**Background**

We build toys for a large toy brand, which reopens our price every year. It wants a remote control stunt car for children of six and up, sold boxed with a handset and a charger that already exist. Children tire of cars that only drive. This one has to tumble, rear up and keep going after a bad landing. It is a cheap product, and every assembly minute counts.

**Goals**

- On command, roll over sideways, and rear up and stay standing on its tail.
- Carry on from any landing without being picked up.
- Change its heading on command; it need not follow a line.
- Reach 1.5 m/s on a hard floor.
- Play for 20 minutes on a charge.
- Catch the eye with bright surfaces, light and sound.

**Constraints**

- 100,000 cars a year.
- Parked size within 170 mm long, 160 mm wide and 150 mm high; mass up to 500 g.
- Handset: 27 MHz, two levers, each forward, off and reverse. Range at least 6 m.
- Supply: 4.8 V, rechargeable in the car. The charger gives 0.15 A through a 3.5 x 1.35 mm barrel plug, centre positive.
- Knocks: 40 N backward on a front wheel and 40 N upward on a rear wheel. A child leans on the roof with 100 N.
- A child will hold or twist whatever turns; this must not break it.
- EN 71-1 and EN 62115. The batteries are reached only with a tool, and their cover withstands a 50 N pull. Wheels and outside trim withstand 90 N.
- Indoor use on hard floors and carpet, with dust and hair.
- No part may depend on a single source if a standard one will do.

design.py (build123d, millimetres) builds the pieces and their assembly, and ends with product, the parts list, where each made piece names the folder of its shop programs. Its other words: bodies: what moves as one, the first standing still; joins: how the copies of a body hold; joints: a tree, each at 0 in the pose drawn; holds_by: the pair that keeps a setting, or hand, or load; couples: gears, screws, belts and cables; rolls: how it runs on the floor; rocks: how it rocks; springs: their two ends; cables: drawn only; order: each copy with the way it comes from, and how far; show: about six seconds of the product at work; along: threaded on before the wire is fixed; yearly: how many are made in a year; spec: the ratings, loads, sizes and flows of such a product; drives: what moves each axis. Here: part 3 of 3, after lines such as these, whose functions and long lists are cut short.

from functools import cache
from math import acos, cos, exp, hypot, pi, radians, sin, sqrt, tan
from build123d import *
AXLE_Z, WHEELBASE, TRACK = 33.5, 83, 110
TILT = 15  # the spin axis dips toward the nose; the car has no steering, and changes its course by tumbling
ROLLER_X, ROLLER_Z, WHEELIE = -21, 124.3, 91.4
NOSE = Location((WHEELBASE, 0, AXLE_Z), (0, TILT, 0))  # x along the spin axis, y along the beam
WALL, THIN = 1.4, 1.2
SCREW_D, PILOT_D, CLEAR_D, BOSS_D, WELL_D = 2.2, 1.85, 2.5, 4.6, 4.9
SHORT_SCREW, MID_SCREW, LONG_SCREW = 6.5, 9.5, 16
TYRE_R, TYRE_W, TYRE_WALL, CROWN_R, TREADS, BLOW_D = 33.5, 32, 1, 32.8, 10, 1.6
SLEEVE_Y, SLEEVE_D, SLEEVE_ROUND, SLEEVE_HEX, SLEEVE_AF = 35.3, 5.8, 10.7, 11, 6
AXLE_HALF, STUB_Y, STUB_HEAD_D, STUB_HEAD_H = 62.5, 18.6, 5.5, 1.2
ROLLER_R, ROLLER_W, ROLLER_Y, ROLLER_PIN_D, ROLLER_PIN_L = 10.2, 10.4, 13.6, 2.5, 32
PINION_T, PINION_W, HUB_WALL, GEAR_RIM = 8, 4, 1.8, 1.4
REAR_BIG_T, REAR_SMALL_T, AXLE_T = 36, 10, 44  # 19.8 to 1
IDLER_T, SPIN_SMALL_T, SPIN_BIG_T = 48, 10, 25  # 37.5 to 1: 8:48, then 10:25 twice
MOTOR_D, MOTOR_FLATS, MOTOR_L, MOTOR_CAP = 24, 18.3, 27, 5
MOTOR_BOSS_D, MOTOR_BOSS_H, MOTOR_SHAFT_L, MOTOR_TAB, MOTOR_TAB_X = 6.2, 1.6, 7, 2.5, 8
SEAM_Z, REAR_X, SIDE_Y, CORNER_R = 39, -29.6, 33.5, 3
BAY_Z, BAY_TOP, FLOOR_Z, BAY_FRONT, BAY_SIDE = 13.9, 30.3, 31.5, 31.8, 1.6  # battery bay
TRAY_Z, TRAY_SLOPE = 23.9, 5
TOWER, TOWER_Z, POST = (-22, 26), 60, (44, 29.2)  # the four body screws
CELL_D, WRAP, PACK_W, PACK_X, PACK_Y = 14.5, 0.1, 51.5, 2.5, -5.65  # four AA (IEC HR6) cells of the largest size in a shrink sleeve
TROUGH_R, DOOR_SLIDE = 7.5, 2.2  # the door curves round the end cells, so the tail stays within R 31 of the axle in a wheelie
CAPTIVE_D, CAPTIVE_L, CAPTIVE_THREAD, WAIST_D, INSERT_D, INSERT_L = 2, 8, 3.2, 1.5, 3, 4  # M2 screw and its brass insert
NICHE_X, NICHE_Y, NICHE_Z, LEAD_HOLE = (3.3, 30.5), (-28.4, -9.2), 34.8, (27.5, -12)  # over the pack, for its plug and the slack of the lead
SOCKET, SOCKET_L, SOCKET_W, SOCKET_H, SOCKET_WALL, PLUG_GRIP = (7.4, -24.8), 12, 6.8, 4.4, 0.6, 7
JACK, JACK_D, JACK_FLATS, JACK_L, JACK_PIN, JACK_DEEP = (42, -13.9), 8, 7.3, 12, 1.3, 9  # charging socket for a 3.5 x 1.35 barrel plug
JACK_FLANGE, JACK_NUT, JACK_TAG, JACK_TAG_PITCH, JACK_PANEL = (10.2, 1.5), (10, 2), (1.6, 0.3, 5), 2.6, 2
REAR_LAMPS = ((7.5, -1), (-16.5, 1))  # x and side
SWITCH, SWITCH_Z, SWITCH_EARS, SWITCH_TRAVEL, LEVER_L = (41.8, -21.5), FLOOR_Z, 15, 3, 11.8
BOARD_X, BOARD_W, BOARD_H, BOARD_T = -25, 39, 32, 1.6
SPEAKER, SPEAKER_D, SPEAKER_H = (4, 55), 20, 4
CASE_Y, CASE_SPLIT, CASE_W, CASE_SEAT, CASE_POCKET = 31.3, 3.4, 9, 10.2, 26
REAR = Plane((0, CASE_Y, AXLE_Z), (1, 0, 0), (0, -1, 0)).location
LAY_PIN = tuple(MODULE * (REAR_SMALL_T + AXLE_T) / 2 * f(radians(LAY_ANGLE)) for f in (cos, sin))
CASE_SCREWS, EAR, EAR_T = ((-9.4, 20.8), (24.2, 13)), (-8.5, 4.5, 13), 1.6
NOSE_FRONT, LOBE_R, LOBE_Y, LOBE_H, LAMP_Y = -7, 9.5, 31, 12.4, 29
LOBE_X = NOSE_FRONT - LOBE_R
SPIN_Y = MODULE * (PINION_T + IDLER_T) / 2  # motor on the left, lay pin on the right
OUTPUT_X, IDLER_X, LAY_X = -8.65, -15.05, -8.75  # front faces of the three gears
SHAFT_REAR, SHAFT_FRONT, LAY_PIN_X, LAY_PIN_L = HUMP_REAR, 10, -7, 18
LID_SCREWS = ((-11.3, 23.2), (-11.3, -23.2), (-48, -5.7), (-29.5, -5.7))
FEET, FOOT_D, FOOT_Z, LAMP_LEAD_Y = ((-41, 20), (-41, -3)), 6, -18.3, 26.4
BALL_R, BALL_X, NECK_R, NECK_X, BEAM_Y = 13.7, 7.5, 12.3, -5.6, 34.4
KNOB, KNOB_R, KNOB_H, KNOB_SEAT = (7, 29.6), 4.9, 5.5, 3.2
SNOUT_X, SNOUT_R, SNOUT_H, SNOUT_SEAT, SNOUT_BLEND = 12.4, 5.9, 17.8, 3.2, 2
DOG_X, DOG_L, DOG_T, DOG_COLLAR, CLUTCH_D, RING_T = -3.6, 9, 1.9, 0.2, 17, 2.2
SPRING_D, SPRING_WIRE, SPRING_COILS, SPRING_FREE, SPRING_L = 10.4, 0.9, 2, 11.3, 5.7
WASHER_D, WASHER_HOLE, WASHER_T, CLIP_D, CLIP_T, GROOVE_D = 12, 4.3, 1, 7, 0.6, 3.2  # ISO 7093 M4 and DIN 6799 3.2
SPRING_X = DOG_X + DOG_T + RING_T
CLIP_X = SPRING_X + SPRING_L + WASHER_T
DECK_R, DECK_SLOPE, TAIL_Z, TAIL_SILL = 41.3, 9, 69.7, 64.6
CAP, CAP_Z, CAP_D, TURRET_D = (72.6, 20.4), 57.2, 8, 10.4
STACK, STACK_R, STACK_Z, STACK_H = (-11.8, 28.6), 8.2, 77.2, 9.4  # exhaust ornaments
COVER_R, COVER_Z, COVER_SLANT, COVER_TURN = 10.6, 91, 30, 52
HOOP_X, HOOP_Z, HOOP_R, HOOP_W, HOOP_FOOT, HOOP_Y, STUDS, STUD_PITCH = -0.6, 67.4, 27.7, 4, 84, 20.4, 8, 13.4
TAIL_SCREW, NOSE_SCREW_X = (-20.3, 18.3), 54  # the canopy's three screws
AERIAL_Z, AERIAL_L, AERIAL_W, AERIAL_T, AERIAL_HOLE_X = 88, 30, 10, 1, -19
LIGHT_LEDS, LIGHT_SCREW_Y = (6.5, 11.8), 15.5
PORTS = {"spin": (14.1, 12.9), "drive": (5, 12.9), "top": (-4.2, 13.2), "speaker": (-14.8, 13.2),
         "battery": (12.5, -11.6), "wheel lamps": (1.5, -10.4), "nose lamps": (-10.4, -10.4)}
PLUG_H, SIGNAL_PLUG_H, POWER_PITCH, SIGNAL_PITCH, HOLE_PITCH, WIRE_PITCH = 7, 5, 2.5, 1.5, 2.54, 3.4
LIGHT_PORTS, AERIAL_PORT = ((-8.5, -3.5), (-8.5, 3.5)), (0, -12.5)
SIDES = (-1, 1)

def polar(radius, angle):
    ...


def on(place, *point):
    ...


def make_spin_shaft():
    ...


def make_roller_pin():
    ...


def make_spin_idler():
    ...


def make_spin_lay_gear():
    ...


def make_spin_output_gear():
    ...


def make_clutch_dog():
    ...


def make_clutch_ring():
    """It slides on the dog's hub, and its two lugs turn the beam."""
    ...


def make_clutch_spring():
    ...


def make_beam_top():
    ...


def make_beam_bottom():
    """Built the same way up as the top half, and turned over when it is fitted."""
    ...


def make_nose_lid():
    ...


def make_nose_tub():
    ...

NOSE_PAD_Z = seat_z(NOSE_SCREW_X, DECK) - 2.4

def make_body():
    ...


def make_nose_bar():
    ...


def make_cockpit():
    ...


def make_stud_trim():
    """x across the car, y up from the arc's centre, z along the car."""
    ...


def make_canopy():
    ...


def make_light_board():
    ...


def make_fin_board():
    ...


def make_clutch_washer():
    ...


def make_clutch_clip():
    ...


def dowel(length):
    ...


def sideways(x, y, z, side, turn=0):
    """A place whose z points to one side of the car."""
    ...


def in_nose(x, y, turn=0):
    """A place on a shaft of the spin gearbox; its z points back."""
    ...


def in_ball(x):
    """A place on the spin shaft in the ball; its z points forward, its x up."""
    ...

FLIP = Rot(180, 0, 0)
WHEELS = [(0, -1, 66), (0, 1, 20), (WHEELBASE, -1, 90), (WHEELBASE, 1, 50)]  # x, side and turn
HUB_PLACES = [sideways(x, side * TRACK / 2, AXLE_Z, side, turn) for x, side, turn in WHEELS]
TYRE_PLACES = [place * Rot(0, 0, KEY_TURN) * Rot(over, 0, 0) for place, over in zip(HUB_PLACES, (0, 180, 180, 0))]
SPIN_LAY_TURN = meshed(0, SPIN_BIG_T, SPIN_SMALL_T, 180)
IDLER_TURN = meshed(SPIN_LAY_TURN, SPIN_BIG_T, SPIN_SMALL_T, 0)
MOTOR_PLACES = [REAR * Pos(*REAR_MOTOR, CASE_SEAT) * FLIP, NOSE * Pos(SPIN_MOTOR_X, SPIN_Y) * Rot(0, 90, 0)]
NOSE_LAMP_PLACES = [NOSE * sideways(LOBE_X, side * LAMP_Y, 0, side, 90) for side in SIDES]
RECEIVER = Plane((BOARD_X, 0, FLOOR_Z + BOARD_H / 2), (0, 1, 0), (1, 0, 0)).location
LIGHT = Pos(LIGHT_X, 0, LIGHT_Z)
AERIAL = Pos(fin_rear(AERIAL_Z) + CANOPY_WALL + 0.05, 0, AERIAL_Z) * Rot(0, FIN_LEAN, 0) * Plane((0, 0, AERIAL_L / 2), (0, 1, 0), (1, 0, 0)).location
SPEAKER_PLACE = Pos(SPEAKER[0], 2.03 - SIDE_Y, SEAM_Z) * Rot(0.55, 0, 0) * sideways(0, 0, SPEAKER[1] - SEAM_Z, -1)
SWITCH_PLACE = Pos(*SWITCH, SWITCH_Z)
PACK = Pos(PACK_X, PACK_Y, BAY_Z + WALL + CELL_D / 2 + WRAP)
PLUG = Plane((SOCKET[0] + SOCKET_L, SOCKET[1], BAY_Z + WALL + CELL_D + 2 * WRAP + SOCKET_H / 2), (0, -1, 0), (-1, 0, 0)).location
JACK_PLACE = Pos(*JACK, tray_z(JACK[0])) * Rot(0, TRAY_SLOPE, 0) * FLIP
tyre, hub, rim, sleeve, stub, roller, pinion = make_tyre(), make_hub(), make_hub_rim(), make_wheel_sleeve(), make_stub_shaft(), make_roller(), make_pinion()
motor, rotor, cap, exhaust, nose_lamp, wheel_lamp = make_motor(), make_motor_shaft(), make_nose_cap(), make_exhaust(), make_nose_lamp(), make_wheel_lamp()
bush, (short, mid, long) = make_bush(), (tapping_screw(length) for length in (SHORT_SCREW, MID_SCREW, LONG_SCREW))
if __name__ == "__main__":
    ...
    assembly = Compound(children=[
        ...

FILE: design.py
        Pos(on(REAR, EAR[0], EAR[1] + EAR_T, EAR[2])) * short,  # Case screw-3
        NOSE * make_nose_tub(),  # Nose tub-1
        NOSE * make_nose_lid(),  # Nose lid-1
        *[NOSE * Pos(*at, WALL) * short for at in LID_SCREWS],  # Lid screw
        *[NOSE * Pos(*at, FOOT_Z - WALL) * FLIP * short for at in FEET],  # Foot screw
        *[place * nose_lamp for place in NOSE_LAMP_PLACES],  # Nose lamp
        in_nose(LAY_PIN_X, -SPIN_Y) * dowel(LAY_PIN_L),  # Spin lay pin-1
        in_nose(IDLER_X, 0, IDLER_TURN) * make_spin_idler(),  # Spin idler-1
        in_nose(LAY_X, -SPIN_Y, SPIN_LAY_TURN) * make_spin_lay_gear(),  # Spin lay gear-1
        in_nose(OUTPUT_X, 0) * make_spin_output_gear(),  # Spin output gear-1
        in_ball(0) * Rot(0, 0, 90) * make_spin_shaft(),  # Spin shaft-1
        in_ball(DOG_X) * make_clutch_dog(),  # Clutch dog-1
        in_ball(DOG_X + DOG_T) * make_clutch_ring(),  # Clutch ring-1
        in_ball(SPRING_X) * make_clutch_spring(),  # Clutch spring-1
        in_ball(CLIP_X - WASHER_T) * make_clutch_washer(),  # Clutch washer-1
        in_ball(CLIP_X) * Rot(0, 0, 180) * make_clutch_clip(),  # Clutch clip-1
        NOSE * make_beam_top(),  # Beam top-1
        NOSE * FLIP * make_beam_bottom(),  # Beam bottom-1
        *[NOSE * Pos(KNOB[0], side * KNOB[1], KNOB_SEAT) * short for side in SIDES],  # Beam screw
        NOSE * Pos(SNOUT_X, 0, SNOUT_SEAT) * mid,  # Ball screw-1
        *[sideways(WHEELBASE, side * STUB_Y, AXLE_Z, side) * stub for side in SIDES],  # Stub shaft
        *[sideways(x, side * SLEEVE_Y, AXLE_Z, side, turn) * sleeve for x, side, turn in WHEELS],  # Wheel sleeve
        *[place * hub for place in HUB_PLACES],  # Hub
        *[place * rim for place in HUB_PLACES],  # Hub rim
        *[place * tyre for place in TYRE_PLACES],  # Tyre
        Location() * make_body(),  # Body-1
        *[Pos(x, side * y, z - WALL) * FLIP * mid for (x, y), z in ((TOWER, TOWER_Z), (POST, SEAM_Z)) for side in SIDES],  # Body screw
        Location() * make_nose_bar(),  # Nose bar-1
        *[Pos(CAP[0], side * CAP[1], CAP_Z - 3) * cap for side in SIDES],  # Nose cap
        Location() * make_cockpit(),  # Cockpit reflector-1
        *[Pos(STACK[0], side * STACK[1], STACK_Z) * Rot(0, 0, -side * COVER_TURN) * exhaust for side in SIDES],  # Exhaust
        Plane((HOOP_X, 0, HOOP_Z), (0, 1, 0), (1, 0, 0)).location * make_stud_trim(),  # Stud trim-1
        LIGHT * make_light_board(),  # Light board-1
        *[LIGHT * Pos(0, side * LIGHT_SCREW_Y) * FLIP * short for side in SIDES],  # Board screw
        Location() * make_canopy(),  # Canopy-1
        AERIAL * make_fin_board(),  # Fin board-1
        *[Pos(TAIL_SCREW[0], side * TAIL_SCREW[1], TAIL_Z - WALL - 0.3) * FLIP * long for side in SIDES],  # Tail screw
        Pos(NOSE_SCREW_X, 0, NOSE_PAD_Z) * FLIP * mid,  # Canopy screw-1
        sideways(ROLLER_X, ROLLER_PIN_L / 2, ROLLER_Z, -1) * make_roller_pin(),  # Roller pin-1
        *[sideways(ROLLER_X, side * ROLLER_Y, ROLLER_Z, side) * roller for side in SIDES],  # Roller
    ])


# ---------------------------------------------------------------- product
def copies(name, *numbers):
    return [f"{name}-{k}" for k in numbers]


def made(folder, material, finish, **more):
    return {"folder": folder, "material": material, "finish": finish, **more}


def screws(length):
    return {"bought": f"TAPPING {SCREW_D}x{length}"}


def thread(male, d, pitch, z0, z1):
    return [{"male": male, "d": d, "pitch": pitch, "from": [0, 0, z0], "to": [0, 0, z1]}]


def hinge(name, moves, place, axis, carrier="chassis", **more):
    return {"name": name, "type": "hinge", "on": carrier, "moves": moves, "at": list(place), "axis": list(axis), **more}


def mesh(follows, drive, teeth_follows, teeth_drive, between):
    return {"follows": follows, "drive": drive, "ratio": -teeth_drive / teeth_follows, "between": between}


def put(*names, way=None, travel=40):
    return {"put": list(names), **({"from": list(way), "travel": travel} if way else {})}


def group(name, *steps):
    return {"group": name, "steps": list(steps)}


UP, DOWN, LEFT, RIGHT = (0, 0, 1), (0, 0, -1), (0, 1, 0), (0, -1, 0)
AHEAD, BACK = (cos(radians(TILT)), 0, -sin(radians(TILT))), (-cos(radians(TILT)), 0, sin(radians(TILT)))
LID_WAY, TUB_WAY = (sin(radians(TILT)), 0, cos(radians(TILT))), (-sin(radians(TILT)), 0, -cos(radians(TILT)))
TRAY_WAY = (sin(radians(TRAY_SLOPE)), 0, cos(radians(TRAY_SLOPE)))
BLACK, WHITE, ACETAL, STEEL = "black plastic", "white plastic", "acetal (POM)", "steel C45"
MOTOR_NAME = "small brushed DC motor 260, 4.8 V, 10000 rpm, 2.2 A at stall, with knurled shaft, 100 nF and PTC cut-out"
SWITCH_NAME = "slide switch SPDT with mounting ears, 3 A 6 V DC, 3 mm travel"
JACK_NAME = "DC barrel socket, panel 3.5 x 1.35, M8, 12 V 1 A"
RED, BLUE, YELLOW = "#c0281e plastic", "#1f4fc0 plastic", "#e0c020 plastic"
POWER_WIRE, SIGNAL_WIRE, BEND = 1, 0.7, 3.3  # outer diameters; bend radius in diameters


def wire(d, finish, *corners):
    """A wire along straight runs, bent round at each corner."""
    spots = [Vector(corner) for corner in corners]
    ways = [(b - a).normalized() for a, b in zip(spots, spots[1:])]
    through = [(spots[0], ways[0])]
    for spot, before, after in zip(spots[1:], ways, ways[1:]):
        reach = max(BEND * d * tan(acos(before.dot(after)) / 2), d)
        through += [(spot - before * reach, before), (spot + after * reach, after)]
    return {"d": d, "finish": finish, "through": [["chassis", list(spot), list(way)] for spot, way in (*through, (spots[-1], ways[-1]))]}


def port(name, offset, height, run=4.5):
    """The last straight of a wire into a plug of the receiver board."""
    x, y = PORTS[name]
    return [on(RECEIVER, x + offset, y, BOARD_T + height + lift) for lift in (run, 0)]


def light_port(k, side):
    x, y = LIGHT_PORTS[k]
    return [on(LIGHT, x, y + side * WIRE_PITCH / 2, z) for z in (-2.6, 0)]


def up_to_fin(k):
    """Through the hole in the tail, to pad k of the fin board."""
    x, y = AERIAL_PORT
    return [(AERIAL_HOLE_X, k, TAIL_SILL), (AERIAL_HOLE_X, k, AERIAL_Z - 4), on(AERIAL, x + k * HOLE_PITCH, y, AERIAL_T)]


def service_loop(k):
    """Wire k of the plug to the top, and its hairpin: slack to lift the top off before it is unplugged."""
    (_, y, z), plug = port("top", (k - 1) * SIGNAL_PITCH, SIGNAL_PLUG_H)
    out, far, back = -13.5 + 1.2 * k, -27 + 1.2 * k, -1 - 1.2 * k
    return [plug, (out, y, z), (out, far, TAIL_SILL), (back, far, TAIL_SILL), (back, -14, TAIL_SILL)]


def supply_wires():
    """Pack > plug and socket > switch; on, it feeds the receiver board, and off, it joins the pack to the charging socket."""
    (hole_x, hole_y), lane, over, up = LEAD_HOLE, FLOOR_Z + 2.6, AXLE_Z + 2.7, NICHE_Z + 4.4
    off, pole, throw = (on(SWITCH_PLACE, k * SWITCH_TRAVEL, 0.8, 6.5) for k in (-1, 0, 1))
    sleeve, centre = (on(JACK_PLACE, 0, y, -JACK_L - 3.5) for y in (-JACK_TAG_PITCH, 0))
    wires = []
    for side, angle, colour, end in zip(SIDES, (58, 48), (BLACK, RED), (sleeve, pole)):
        # The pack's lead lies along its front cell, and the socket's in a loop beside it: both come right out of the bay with the pack
        leaves, lies = (on(PACK, 1.5 * CELL_D + polar(r, angle)[0], 0, polar(r, angle)[1]) for r in (CELL_D / 2, CELL_D / 2 + 1))
        (x0, y, z), (x1, _, _) = (on(PLUG, side * POWER_PITCH / 2, 0, at) for at in (-PLUG_GRIP, SOCKET_L))
        front, back, level, out = x0 + 3.4, x1 - 3.4, z - 0.7 * side, hole_y - 0.55 * side
        wires += [wire(POWER_WIRE, colour, (leaves[0], 18, leaves[2]), (lies[0], 14, lies[2]), (lies[0], -10, lies[2]), (front, -16, level), (front, y, z), (x0, y, z)),
                  wire(POWER_WIRE, colour, (x1, y, z), (back, y, z), (back, out, level), (hole_x, out, z - 0.7), (hole_x, out, up),
                       (end[0] - 5, end[1] + 3 * (side > 0), up + 1), end)]
    return [*wires,
            wire(POWER_WIRE, RED, centre, (centre[0] - 4.5, centre[1] - 1.3, centre[2]), off),
            wire(POWER_WIRE, BLACK, sleeve, (36, -11, 41.5), (24.8, -11, 41.5), (24.8, -2, lane), (24.8, 11.2, lane), (9, 11.2, lane), (3.5, 11.2, over),
                 *port("battery", -POWER_PITCH / 2, PLUG_H)),
            wire(POWER_WIRE, RED, throw, (throw[0], throw[1], 44), (23.5, -15, 40), (23.5, -2, lane), (23.5, 13.8, lane - 1.2), (9, 13.8, lane), (3.5, 13.8, over),
                 *port("battery", POWER_PITCH / 2, PLUG_H))]


def lamp_port(name, lamp, side, run):
    """The way into a plug for two lamps, the right one (-1) and the left one (1)."""
    return port(name, (lamp + side / 2) * SIGNAL_PITCH, SIGNAL_PLUG_H, run)


def harness():
    wires = [
        *supply_wires(),
        wire(POWER_WIRE, YELLOW, on(MOTOR_PLACES[1], -MOTOR_TAB_X, 0, -MOTOR_L - 2), (23, 13, 58), (3, 9.5, 58), *port("spin", POWER_PITCH / 2, PLUG_H)),
        wire(POWER_WIRE, BLUE, *(on(NOSE, -52.2, *at) for at in ((SPIN_Y, -MOTOR_TAB_X), (9.8, -3), (9.8, 6))), (23, 9.5, 58), (3, 8, 58),
             *port("spin", -POWER_PITCH / 2, PLUG_H)),
    ]
    for side, colour in zip(SIDES, (BLACK, RED)):
        tab, out = on(MOTOR_PLACES[0], side * MOTOR_TAB_X, 0, -MOTOR_L - 2), -12.5 - side
        wires += [
            wire(POWER_WIRE, colour, tab, (tab[0], out - 1, tab[2]), (-3, out, 50 + side), (-6, 3, 56 + side), *port("drive", side * POWER_PITCH / 2, PLUG_H, 3.5)),
            wire(SIGNAL_WIRE, colour, on(SPEAKER_PLACE, 0, side * 2.5, -SPEAKER_H), (SPEAKER[0], -20, SPEAKER[1] + side * 2.5),
                 *port("speaker", side * SIGNAL_PITCH / 2, SIGNAL_PLUG_H)),
            wire(SIGNAL_WIRE, colour, *service_loop((side + 3) // 2), (-2.5 - side, -3.5 + side * WIRE_PITCH / 2, 58), *light_port(0, side)),
            wire(SIGNAL_WIRE, colour, *light_port(1, side)[::-1], (0, 3.5 + side, 58), (-9, 0.5 + side / 2, TAIL_SILL), *up_to_fin((side + 1) // 2)),
        ]
        leg, z = side * HOLE_PITCH / 2, side * 0.45  # the lamps' pairs: apart at legs and plugs, together between
        right, left = ([on(NOSE, LOBE_X - back, way * LAMP_LEAD_Y, up) for back, up in ((0, leg), (4.5, z), (11, z))] for way in SIDES)
        (right_x, _), (left_x, _) = REAR_LAMPS
        wires += [wire(SIGNAL_WIRE, colour, *way) for way in (
            [(left_x, 27, SEAM_Z + leg), (left_x, 20, SEAM_Z + leg), (-12 + z, 15, 42 + leg), (-8 + 2 * z, 9 + leg, 40), *lamp_port("wheel lamps", 1, side, 7)],
            [(right_x, -27, SEAM_Z + leg), (right_x, -21, SEAM_Z + leg), (-4 + z, -15, 39.5 + z), *lamp_port("wheel lamps", -1, side, 12 + z)],
            [*left, (48, 25.8, 43 + z), (38 + z, 25.8, 46 + z), (30 + z, 25.8, 60 + z), (-4 - z, 24 - z, 61.5 + leg), (-5 - leg, 12, 53 + z),
             (-6 - z, leg, 44), *lamp_port("nose lamps", 1, side, 7)],
            [*right, (48, -24, 43 + z), (10, -18, 43 + z), (-4, -14 + leg, 42), *lamp_port("nose lamps", -1, side, 5)])]
    return [*wires, wire(SIGNAL_WIRE, BLACK, *service_loop(0), (-1, -7, TAIL_SILL + 2), (-12, -1, TAIL_SILL), *up_to_fin(-1))]


product = {
    "name": "Radio-controlled 360 degree stunt car",
    "yearly": 100000,
    "pieces": {
        "Lower chassis": made("lower_chassis", "ABS", BLACK),
        "Upper chassis": made("upper_chassis", "ABS", BLACK),
        "Battery door": made("battery_door", "ABS", BLACK),
        "Gear case": made("gear_case", "ABS", BLACK),
        "Gear cover": made("gear_cover", "ABS", BLACK),
        "Nose tub": made("nose_tub", "ABS", BLACK),
        "Nose lid": made("nose_lid", "ABS", BLACK),
        "Beam top": made("beam_top", "ABS", BLACK),
        "Beam bottom": made("beam_bottom", "ABS", BLACK),
        "Pinion": made("pinion", "PA6", WHITE),
        "Rear lay gear": made("rear_lay_gear", ACETAL, WHITE),
        "Axle gear": made("axle_gear", "PA6", WHITE),
        "Spin idler": made("spin_idler", ACETAL, WHITE),
        "Spin lay gear": made("spin_lay_gear", "PA6", WHITE),
        "Spin output gear": made("spin_output_gear", ACETAL, WHITE),
        "Clutch dog": made("clutch_dog", ACETAL, WHITE),
        "Clutch ring": made("clutch_ring", "PA6", WHITE),
        "Clutch spring": made("clutch_spring", "spring steel", "steel"),
        "Wheel sleeve": made("wheel_sleeve", ACETAL, WHITE),
        "Hub": made("hub", "ABS", WHITE),
        "Hub rim": made("hub_rim", "ABS", WHITE),
        "Tyre": made("tyre", "PVC", "#ccd6f0 clear", flexible=True),  # a plasticised grade of 90 Shore A, which gives about 1.3 under the car in a wheelie
        "Roller": made("roller", "PP", WHITE),
        "Rear axle": made("rear_axle", STEEL, "nickel"),  # all four shafts are of hard-drawn wire that yields at 650 MPa
        "Spin shaft": made("spin_shaft", STEEL, "nickel"),
        "Stub shaft": made("stub_shaft", STEEL, "nickel"),
        "Roller pin": made("roller_pin", STEEL, "nickel"),
        "Body": made("body", "ABS", "#0b62d6 paint"),  # this and the next five are vacuum metallised, the blue and gold ones under a tinted lacquer
        "Nose bar": made("nose_bar", "ABS", "chrome"),
        "Nose cap": made("nose_cap", "ABS", "gold"),
        "Cockpit reflector": made("cockpit", "ABS", "chrome"),
        "Exhaust": made("exhaust", "ABS", "chrome"),
        "Stud trim": made("stud_trim", "ABS", "gold"),
        "Canopy": made("canopy", "PC", "clear"),
        "Receiver board": made("receiver_board", "FR4", "green plastic"),
        "Light board": made("light_board", "FR4", "green plastic"),
        "Fin board": made("fin_board", "FR4", "green plastic"),
        "Motor": {"bought": MOTOR_NAME, "material": "steel", "finish": "zinc steel", "grams": 27.6},
        "Motor shaft": {"bought": MOTOR_NAME, "material": "steel", "finish": "steel", "grams": 0.4},
        "Battery pack": {"bought": "NiMH battery pack 4 x AA, 4.8 V 2000 mAh, with PTC fuse and lead", "material": "steel", "finish": "#a5dc6e plastic", "grams": 115},
        "Battery plug": {"bought": "keyed 2-pin wire-to-wire plug, 2.5 mm pitch, 3 A", "material": "PA6", "finish": WHITE, "grams": 0.3},
        "Battery socket": {"bought": "keyed 2-pin wire-to-wire socket, 2.5 mm pitch, 3 A", "material": "PA6", "finish": WHITE, "grams": 0.3},
        "Charging socket": {"bought": JACK_NAME, "material": "pa6, glass-filled", "finish": BLACK, "grams": 0.79, "threads": thread(True, JACK_D, 0.75, -JACK_L, 0)},
        "Charging contacts": {"bought": JACK_NAME, "material": "brass, nickel-plated", "finish": "nickel", "grams": 0.18},
        "Charging nut": {"bought": JACK_NAME, "material": "brass, nickel-plated", "finish": "nickel", "grams": 0.62,
                         "threads": thread(False, JACK_D, 0.75, -JACK_PANEL - JACK_NUT[1], -JACK_PANEL)},
        "Door screw": {"bought": "captive pan head screw M2 x 8, waisted, cross recess", "material": "steel", "finish": "zinc steel", "grams": 0.25,
                       "threads": thread(True, CAPTIVE_D, 0.4, -CAPTIVE_L, CAPTIVE_THREAD - CAPTIVE_L)},
        "Door insert": {"bought": f"INSERT M{CAPTIVE_D}x{INSERT_L}"},
        "Clutch washer": {"bought": "large or penny washer ISO7093 M4, 12 x 1, zinc steel", "material": "mild steel", "finish": "zinc steel", "grams": 0.77},
        "Clutch clip": {"bought": f"DIN6799 {GROOVE_D}"},
        "Axle bush": {"bought": "flanged plain bush 3 x 4.5 x 5, flange 7.5, plastic", "material": "filled pa6 with solid lubricant",
                      "finish": "dark grey plastic", "grams": 0.09},
        "Switch": {"bought": SWITCH_NAME, "material": "zinc steel", "finish": "zinc steel", "grams": 1.1},
        "Switch lever": {"bought": SWITCH_NAME, "material": "pom", "finish": BLACK, "grams": 0.1},
        "Speaker": {"bought": "mylar toy speaker, 20 mm, 32 ohm 0.25 W", "material": "steel", "finish": "zinc steel", "grams": 2.5},
        "Nose lamp": {"bought": "LED 3", "finish": "clear"},
        "Wheel lamp": {"bought": "LED 5", "finish": "clear"},
        "Rear lay pin": {"bought": "ISO2338 2x10"},
        "Spin lay pin": {"bought": f"ISO2338 2x{LAY_PIN_L}"},
        **{name: screws(SHORT_SCREW) for name in ("Case screw", "Lid screw", "Foot screw", "Beam screw", "Board screw", "Switch screw")},
        **{name: screws(MID_SCREW) for name in ("Ball screw", "Body screw", "Canopy screw")},
        "Tail screw": screws(LONG_SCREW),
    },
    "bodies": {
        "chassis": ["Lower chassis-1"],
        "rear axle": ["Rear axle-1", "Axle gear-1", *(c for name in ("Wheel sleeve", "Hub", "Hub rim", "Tyre") for c in copies(name, 1, 2))],
        "rear lay gear": ["Rear lay gear-1"],
        "drive rotor": ["Motor shaft-1", "Pinion-1"],
        # Beam and spin shaft are one body while the clutch holds; under a knock the ring rides over the dog and the beam turns on the shaft
        "beam": ["Beam top-1", "Beam bottom-1", "Beam screw-1", "Beam screw-2", "Ball screw-1",
                 "Clutch dog-1", "Clutch ring-1", "Clutch spring-1", "Clutch washer-1", "Clutch clip-1", "Spin shaft-1", "Spin output gear-1"],
        "spin lay gear": ["Spin lay gear-1"],
        "spin idler": ["Spin idler-1"],
        "spin rotor": ["Motor shaft-2", "Pinion-2"],
        "right front wheel": ["Stub shaft-1", "Wheel sleeve-3", "Hub-3", "Hub rim-3", "Tyre-3"],
        "left front wheel": ["Stub shaft-2", "Wheel sleeve-4", "Hub-4", "Hub rim-4", "Tyre-4"],
        "tail rollers": ["Roller pin-1", "Roller-1", "Roller-2"],
        "switch lever": ["Switch lever-1"],
    },
    "joins": [  # whatever is pressed on a shaft sits on a knurl or a hexagon; glued faces of metallised pieces are masked
        *([f"Pinion-{k}", f"Motor shaft-{k}", "press"] for k in (1, 2)),
        ["Axle gear-1", "Rear axle-1", "press"],
        ["Spin output gear-1", "Spin shaft-1", "press"],
        ["Clutch dog-1", "Spin shaft-1", "press"],
        *([f"{name}-{k}", rod, "press"] for name in ("Wheel sleeve", "Hub")
          for k, rod in enumerate(("Rear axle-1", "Rear axle-1", "Stub shaft-1", "Stub shaft-2"), 1)),
        *([f"Roller-{k}", "Roller pin-1", "press"] for k in (1, 2)),
        ["Clutch clip-1", "Spin shaft-1", "snap"],
        ["Door insert-1", "Lower chassis-1", "press"],
        ["Battery plug-1", "Battery socket-1", "snap"],
        *([f"Hub rim-{k}", f"Hub-{k}", "glue"] for k in (1, 2, 3, 4)),
        *([f"Exhaust-{k}", "Cockpit reflector-1", "glue"] for k in (1, 2)),
        ["Nose bar-1", "Body-1", "glue"],
        *([f"{name}-{k}", other, "glue"] for k in (1, 2)
          for name, other in (("Nose lamp", "Nose tub-1"), ("Wheel lamp", "Lower chassis-1"), ("Nose cap", "Nose bar-1"))),
        ["Stud trim-1", "Cockpit reflector-1", "glue"],
        ["Speaker-1", "Upper chassis-1", "glue"],
        ["Fin board-1", "Canopy-1", "glue"],
    ],
    "joints": [
        hinge("drive", "rear axle", (0, 0, AXLE_Z), LEFT),
        hinge("rear lay gear", "rear lay gear", on(REAR, *LAY_PIN, CASE_W / 2), LEFT),
        hinge("drive rotor", "drive rotor", on(MOTOR_PLACES[0], 0, 0, 0), LEFT),
        hinge("spin", "beam", on(NOSE, NOSE_FRONT, 0, 0), AHEAD),
        hinge("spin lay gear", "spin lay gear", on(NOSE, LOBE_X, -SPIN_Y, 0), AHEAD),
        hinge("spin idler", "spin idler", on(NOSE, LOBE_X, 0, 0), AHEAD),
        hinge("spin rotor", "spin rotor", on(MOTOR_PLACES[1], 0, 0, 0), AHEAD),
        hinge("right front wheel", "right front wheel", (WHEELBASE, -BEAM_Y, AXLE_Z), LEFT, "beam"),
        hinge("left front wheel", "left front wheel", (WHEELBASE, BEAM_Y, AXLE_Z), LEFT, "beam"),
        hinge("tail rollers", "tail rollers", (ROLLER_X, 0, ROLLER_Z), LEFT),
        {"name": "power", "type": "slide", "on": "chassis", "moves": "switch lever", "at": [*SWITCH, SWITCH_Z], "axis": [1, 0, 0], "range": [0, SWITCH_TRAVEL],
         "holds_by": ["Switch lever-1", "Switch-1"]},
    ],
    "couples": [
        mesh("rear lay gear", "drive", REAR_SMALL_T, AXLE_T, ["Rear lay gear-1", "Axle gear-1"]),
        mesh("drive rotor", "rear lay gear", PINION_T, REAR_BIG_T, ["Pinion-1", "Rear lay gear-1"]),
        mesh("spin lay gear", "spin", SPIN_SMALL_T, SPIN_BIG_T, ["Spin lay gear-1", "Spin output gear-1"]),
        mesh("spin idler", "spin lay gear", SPIN_SMALL_T, SPIN_BIG_T, ["Spin idler-1", "Spin lay gear-1"]),
        mesh("spin rotor", "spin idler", PINION_T, IDLER_T, ["Pinion-2", "Spin idler-1"]),
    ],
    "springs": [{"copy": "Clutch spring-1", "from": ["beam", on(NOSE, SPRING_X, 0, 0)], "to": ["beam", on(NOSE, SPRING_X + SPRING_L, 0, 0)]}],
    # Each motor gives 2.5 mN m for good and 10 at stall; each pair of gears passes 0.9 of it.
    # The peaks are for 4.8 V at the motor: the pack sags and gives a quarter less from rest, and a reversal at speed gives more
    "drives": [
        {"joint": "drive", "by": ["Motor-1", "Motor shaft-1"], "rated": 0.04, "peak": 0.15, "speed": 3000},
        {"joint": "spin", "by": ["Motor-2", "Motor shaft-2"], "rated": 0.068, "peak": 0.27, "speed": 1500},
    ],
    "rolls": {"along": [1, 0, 0], "driven_by": "drive",
              "wheels": [["drive", "Tyre-1", "Tyre-2"], ["right front wheel", "Tyre-3"], ["left front wheel", "Tyre-4"]]},
    # No rocker: it stands on four tyres. Thrown into forward while it backs at 0.5 m/s or more, it rears about the rear axle until the rollers
    # meet the floor; from rest one push only drives it off, and two quick ones make the receiver back it first. It coasts to a stop upright, and a touch of reverse drops it again
    "rocks": {"axis": LEFT, "centre": [0, 0, AXLE_Z], "range": [-WHEELIE, 0]},
    # 4.8 V (5.8 off the charger), 1.3 A running, 3 A with both motors stalled on the 0.45 ohm of the supply: pack with its own fuse > plug and socket >
    # switch, in the plus lead > J1 > resettable fuse F1 > Q2, which blocks a reversed pack. The switch cuts both drives, and each motor's PTC cuts a lasting stall.
    # J1 is a three-way plug with its first way empty, so the supply's lead fits no motor's socket and no motor's lead fits it.
    # Charging, 0.15 A from the set's current-limited charger: socket, centre plus > the switch's off contact > pack, which bears it without a cut-off.
    # 3.3 V, 5 mA: from U2, for radio, decoder (a programmed microcontroller) and tune chip.
    # Drive motor, 2.2 A at stall and 3.4 in a reversal: bridge Q4, Q5, Q8 and Q9 (4 A), plug J2, red and black pair.
    # Spin motor, the same: bridge Q6, Q7, Q10 and Q11, plug J3, blue and yellow pair.
    # Nose lamps and wheel lamps, 8 to 13 mA each: R8 to R11, plugs J5 and J6. Speaker, 80 mA: U3 through Q3, plug J7.
    # Light board and fin board, 50 mA: plug J4, whose third wire is the aerial's. No wire crosses a joint.
    "cables": harness(),
    "order": [
        group("drive motor", put("Motor-1", "Motor shaft-1"), put("Pinion-1", way=LEFT)),
        group("axle", put("Rear axle-1"), put("Axle gear-1", way=LEFT, travel=45)),
        group("rear gearbox", put("Gear case-1"), put("Rear lay pin-1", way=LEFT), put("@drive motor", way=RIGHT), put("Rear lay gear-1", way=LEFT),
              put("@axle", way=LEFT, travel=100), put("Gear cover-1", way=LEFT), put("Case screw-1", "Case screw-2", way=LEFT),
              put("Axle bush-1", way=RIGHT), put("Axle bush-2", way=LEFT)),
        group("spin motor", put("Motor-2", "Motor shaft-2"), put("Pinion-2", way=AHEAD)),
        group("spin lay", put("Spin lay pin-1"), put("Spin lay gear-1", way=AHEAD)),
        # Washer and clip make the clutch a preloaded cartridge on its shaft
        group("spindle", put("Spin shaft-1"), put("Spin output gear-1", way=AHEAD), put("Clutch dog-1", way=AHEAD), put("Clutch ring-1", way=AHEAD),
              put("Clutch spring-1", way=AHEAD), put("Clutch washer-1", way=AHEAD), put("Clutch clip-1", way=LID_WAY, travel=10)),
        *(group(f"wheel {k}", put(f"Hub-{k}"), put(f"Tyre-{k}", way=(0, -side, 0)), put(f"Hub rim-{k}", way=(0, -side, 0)))
          for k, (_, side, _) in enumerate(WHEELS, 1)),
        # Each front wheel is pressed on while its stub shaft stands on its head
        *(group(f"stub {k}", put(f"Stub shaft-{k}"), put(f"Wheel sleeve-{k + 2}", way=way), put(f"@wheel {k + 2}", way=way)) for k, way in ((1, RIGHT), (2, LEFT))),
        group("beam", put("Beam bottom-1"), put("@spindle", way=LID_WAY), put("@stub 1", "@stub 2", way=LID_WAY), put("Beam top-1", way=LID_WAY),
              put("Beam screw-1", "Beam screw-2", "Ball screw-1", way=LID_WAY), put("Spin idler-1", way=BACK, travel=50)),
        # Motor and lay gear lie in their seats and are free to turn: the gears of the spin shaft roll into mesh as it is lowered
        group("nose", put("Nose tub-1"), put("@spin motor", "@spin lay", way=LID_WAY), put("@beam", way=LID_WAY), put("Nose lamp-1", "Nose lamp-2", way=LID_WAY),
              put("Nose lid-1", way=LID_WAY), put(*copies("Lid screw", 1, 2, 3, 4), way=LID_WAY)),
        group("vented sides", put("Upper chassis-1"), put("Speaker-1", way=LEFT, travel=10)),
        group("cockpit", put("Cockpit reflector-1"), put("Exhaust-1", "Exhaust-2", "Stud trim-1", way=UP)),
        group("tail", put("Roller pin-1"), put("Roller-1", way=RIGHT)),
        group("canopy", put("Canopy-1"), {"put": ["Fin board-1"], "path": [[0.5, 0, 0], [0, 0, -60]]}, put("@tail", way=RIGHT), put("Roller-2", way=LEFT)),
        group("nose bar", put("Nose bar-1"), put("Nose cap-1", "Nose cap-2", way=UP)),
        group("top", put("Body-1"), put("@nose bar", way=DOWN), put("@cockpit", way=UP), put("@canopy", way=UP),
              put("Tail screw-1", "Tail screw-2", "Canopy screw-1", way=DOWN), put("Light board-1", way=DOWN), put("Board screw-1", "Board screw-2", way=DOWN)),
        group("battery plugs", put("Battery socket-1"), put("Battery plug-1", way=(1, 0, 0), travel=10)),
        put("Lower chassis-1"),
        put("Door insert-1", way=DOWN, travel=10),
        put("Charging socket-1", "Charging contacts-1", way=[-k for k in TRAY_WAY]),
        put("Charging nut-1", way=TRAY_WAY),
        put("Switch-1", "Switch lever-1", way=UP),
        put("Switch screw-1", "Switch screw-2", way=UP),
        put("@rear gearbox", way=UP),
        put("Case screw-3", way=UP),
        put("@nose", way=LID_WAY),
        put("Foot screw-1", "Foot screw-2", way=TUB_WAY),
        put("Receiver board-1", "Wheel lamp-1", "Wheel lamp-2", way=UP),
        put("@vented sides", way=UP),
        put("@top", way=UP),
        put(*copies("Body screw", 1, 2, 3, 4), way=DOWN, travel=55),
        put("Wheel sleeve-1", way=RIGHT),  # the axle's far end is backed up for each press
        put("Wheel sleeve-2", way=LEFT),
        put("@wheel 1", way=RIGHT),
        put("@wheel 2", way=LEFT),
        put("@battery plugs", way=DOWN),
        put("Battery pack-1", way=DOWN),
        {"put": ["Battery door-1"], "path": [[0, DOOR_SLIDE, 0], [0, 0, -25]]},
        put("Door screw-1", way=DOWN),
    ],
    "show": [
        {"move": {"power": SWITCH_TRAVEL}, "seconds": 0.3},
        {"light": True, "seconds": 0.2},
        {"move": {"drive": 360}, "seconds": 1},
        {"move": {"drive": -120}, "seconds": 0.7, "steady": True},
        {"move": {"rock": -WHEELIE, "drive": 0}, "seconds": 0.6},
        {"move": {"spin": 720, "drive": 180, "tail rollers": -180 * TYRE_R / ROLLER_R}, "seconds": 2.4},
        {"move": {"rock": 0, "drive": 0}, "seconds": 0.8},
    ],
    # The drive's load is that of a reversal at full speed, and the door's the 50 N pull of EN 71-1.
    "spec": {"size": [150, 142, 134.5], "grams": 445, "volts": 4.8,
             "loads": [{"on": "Hub-3", "newtons": 40, "way": [-1, 0, 0]}, {"on": "Hub-1", "newtons": 40, "way": UP},
                       {"on": "Canopy-1", "newtons": 100, "way": DOWN}, {"joint": "spin", "newton_metres": 0.3}, {"joint": "drive", "newton_metres": 0.25},
                       {"on": "Battery door-1", "newtons": 50, "way": DOWN, "at": [PACK_X - 1.5 * CELL_D, SIDE_Y - 2, BAY_Z]}]},
}
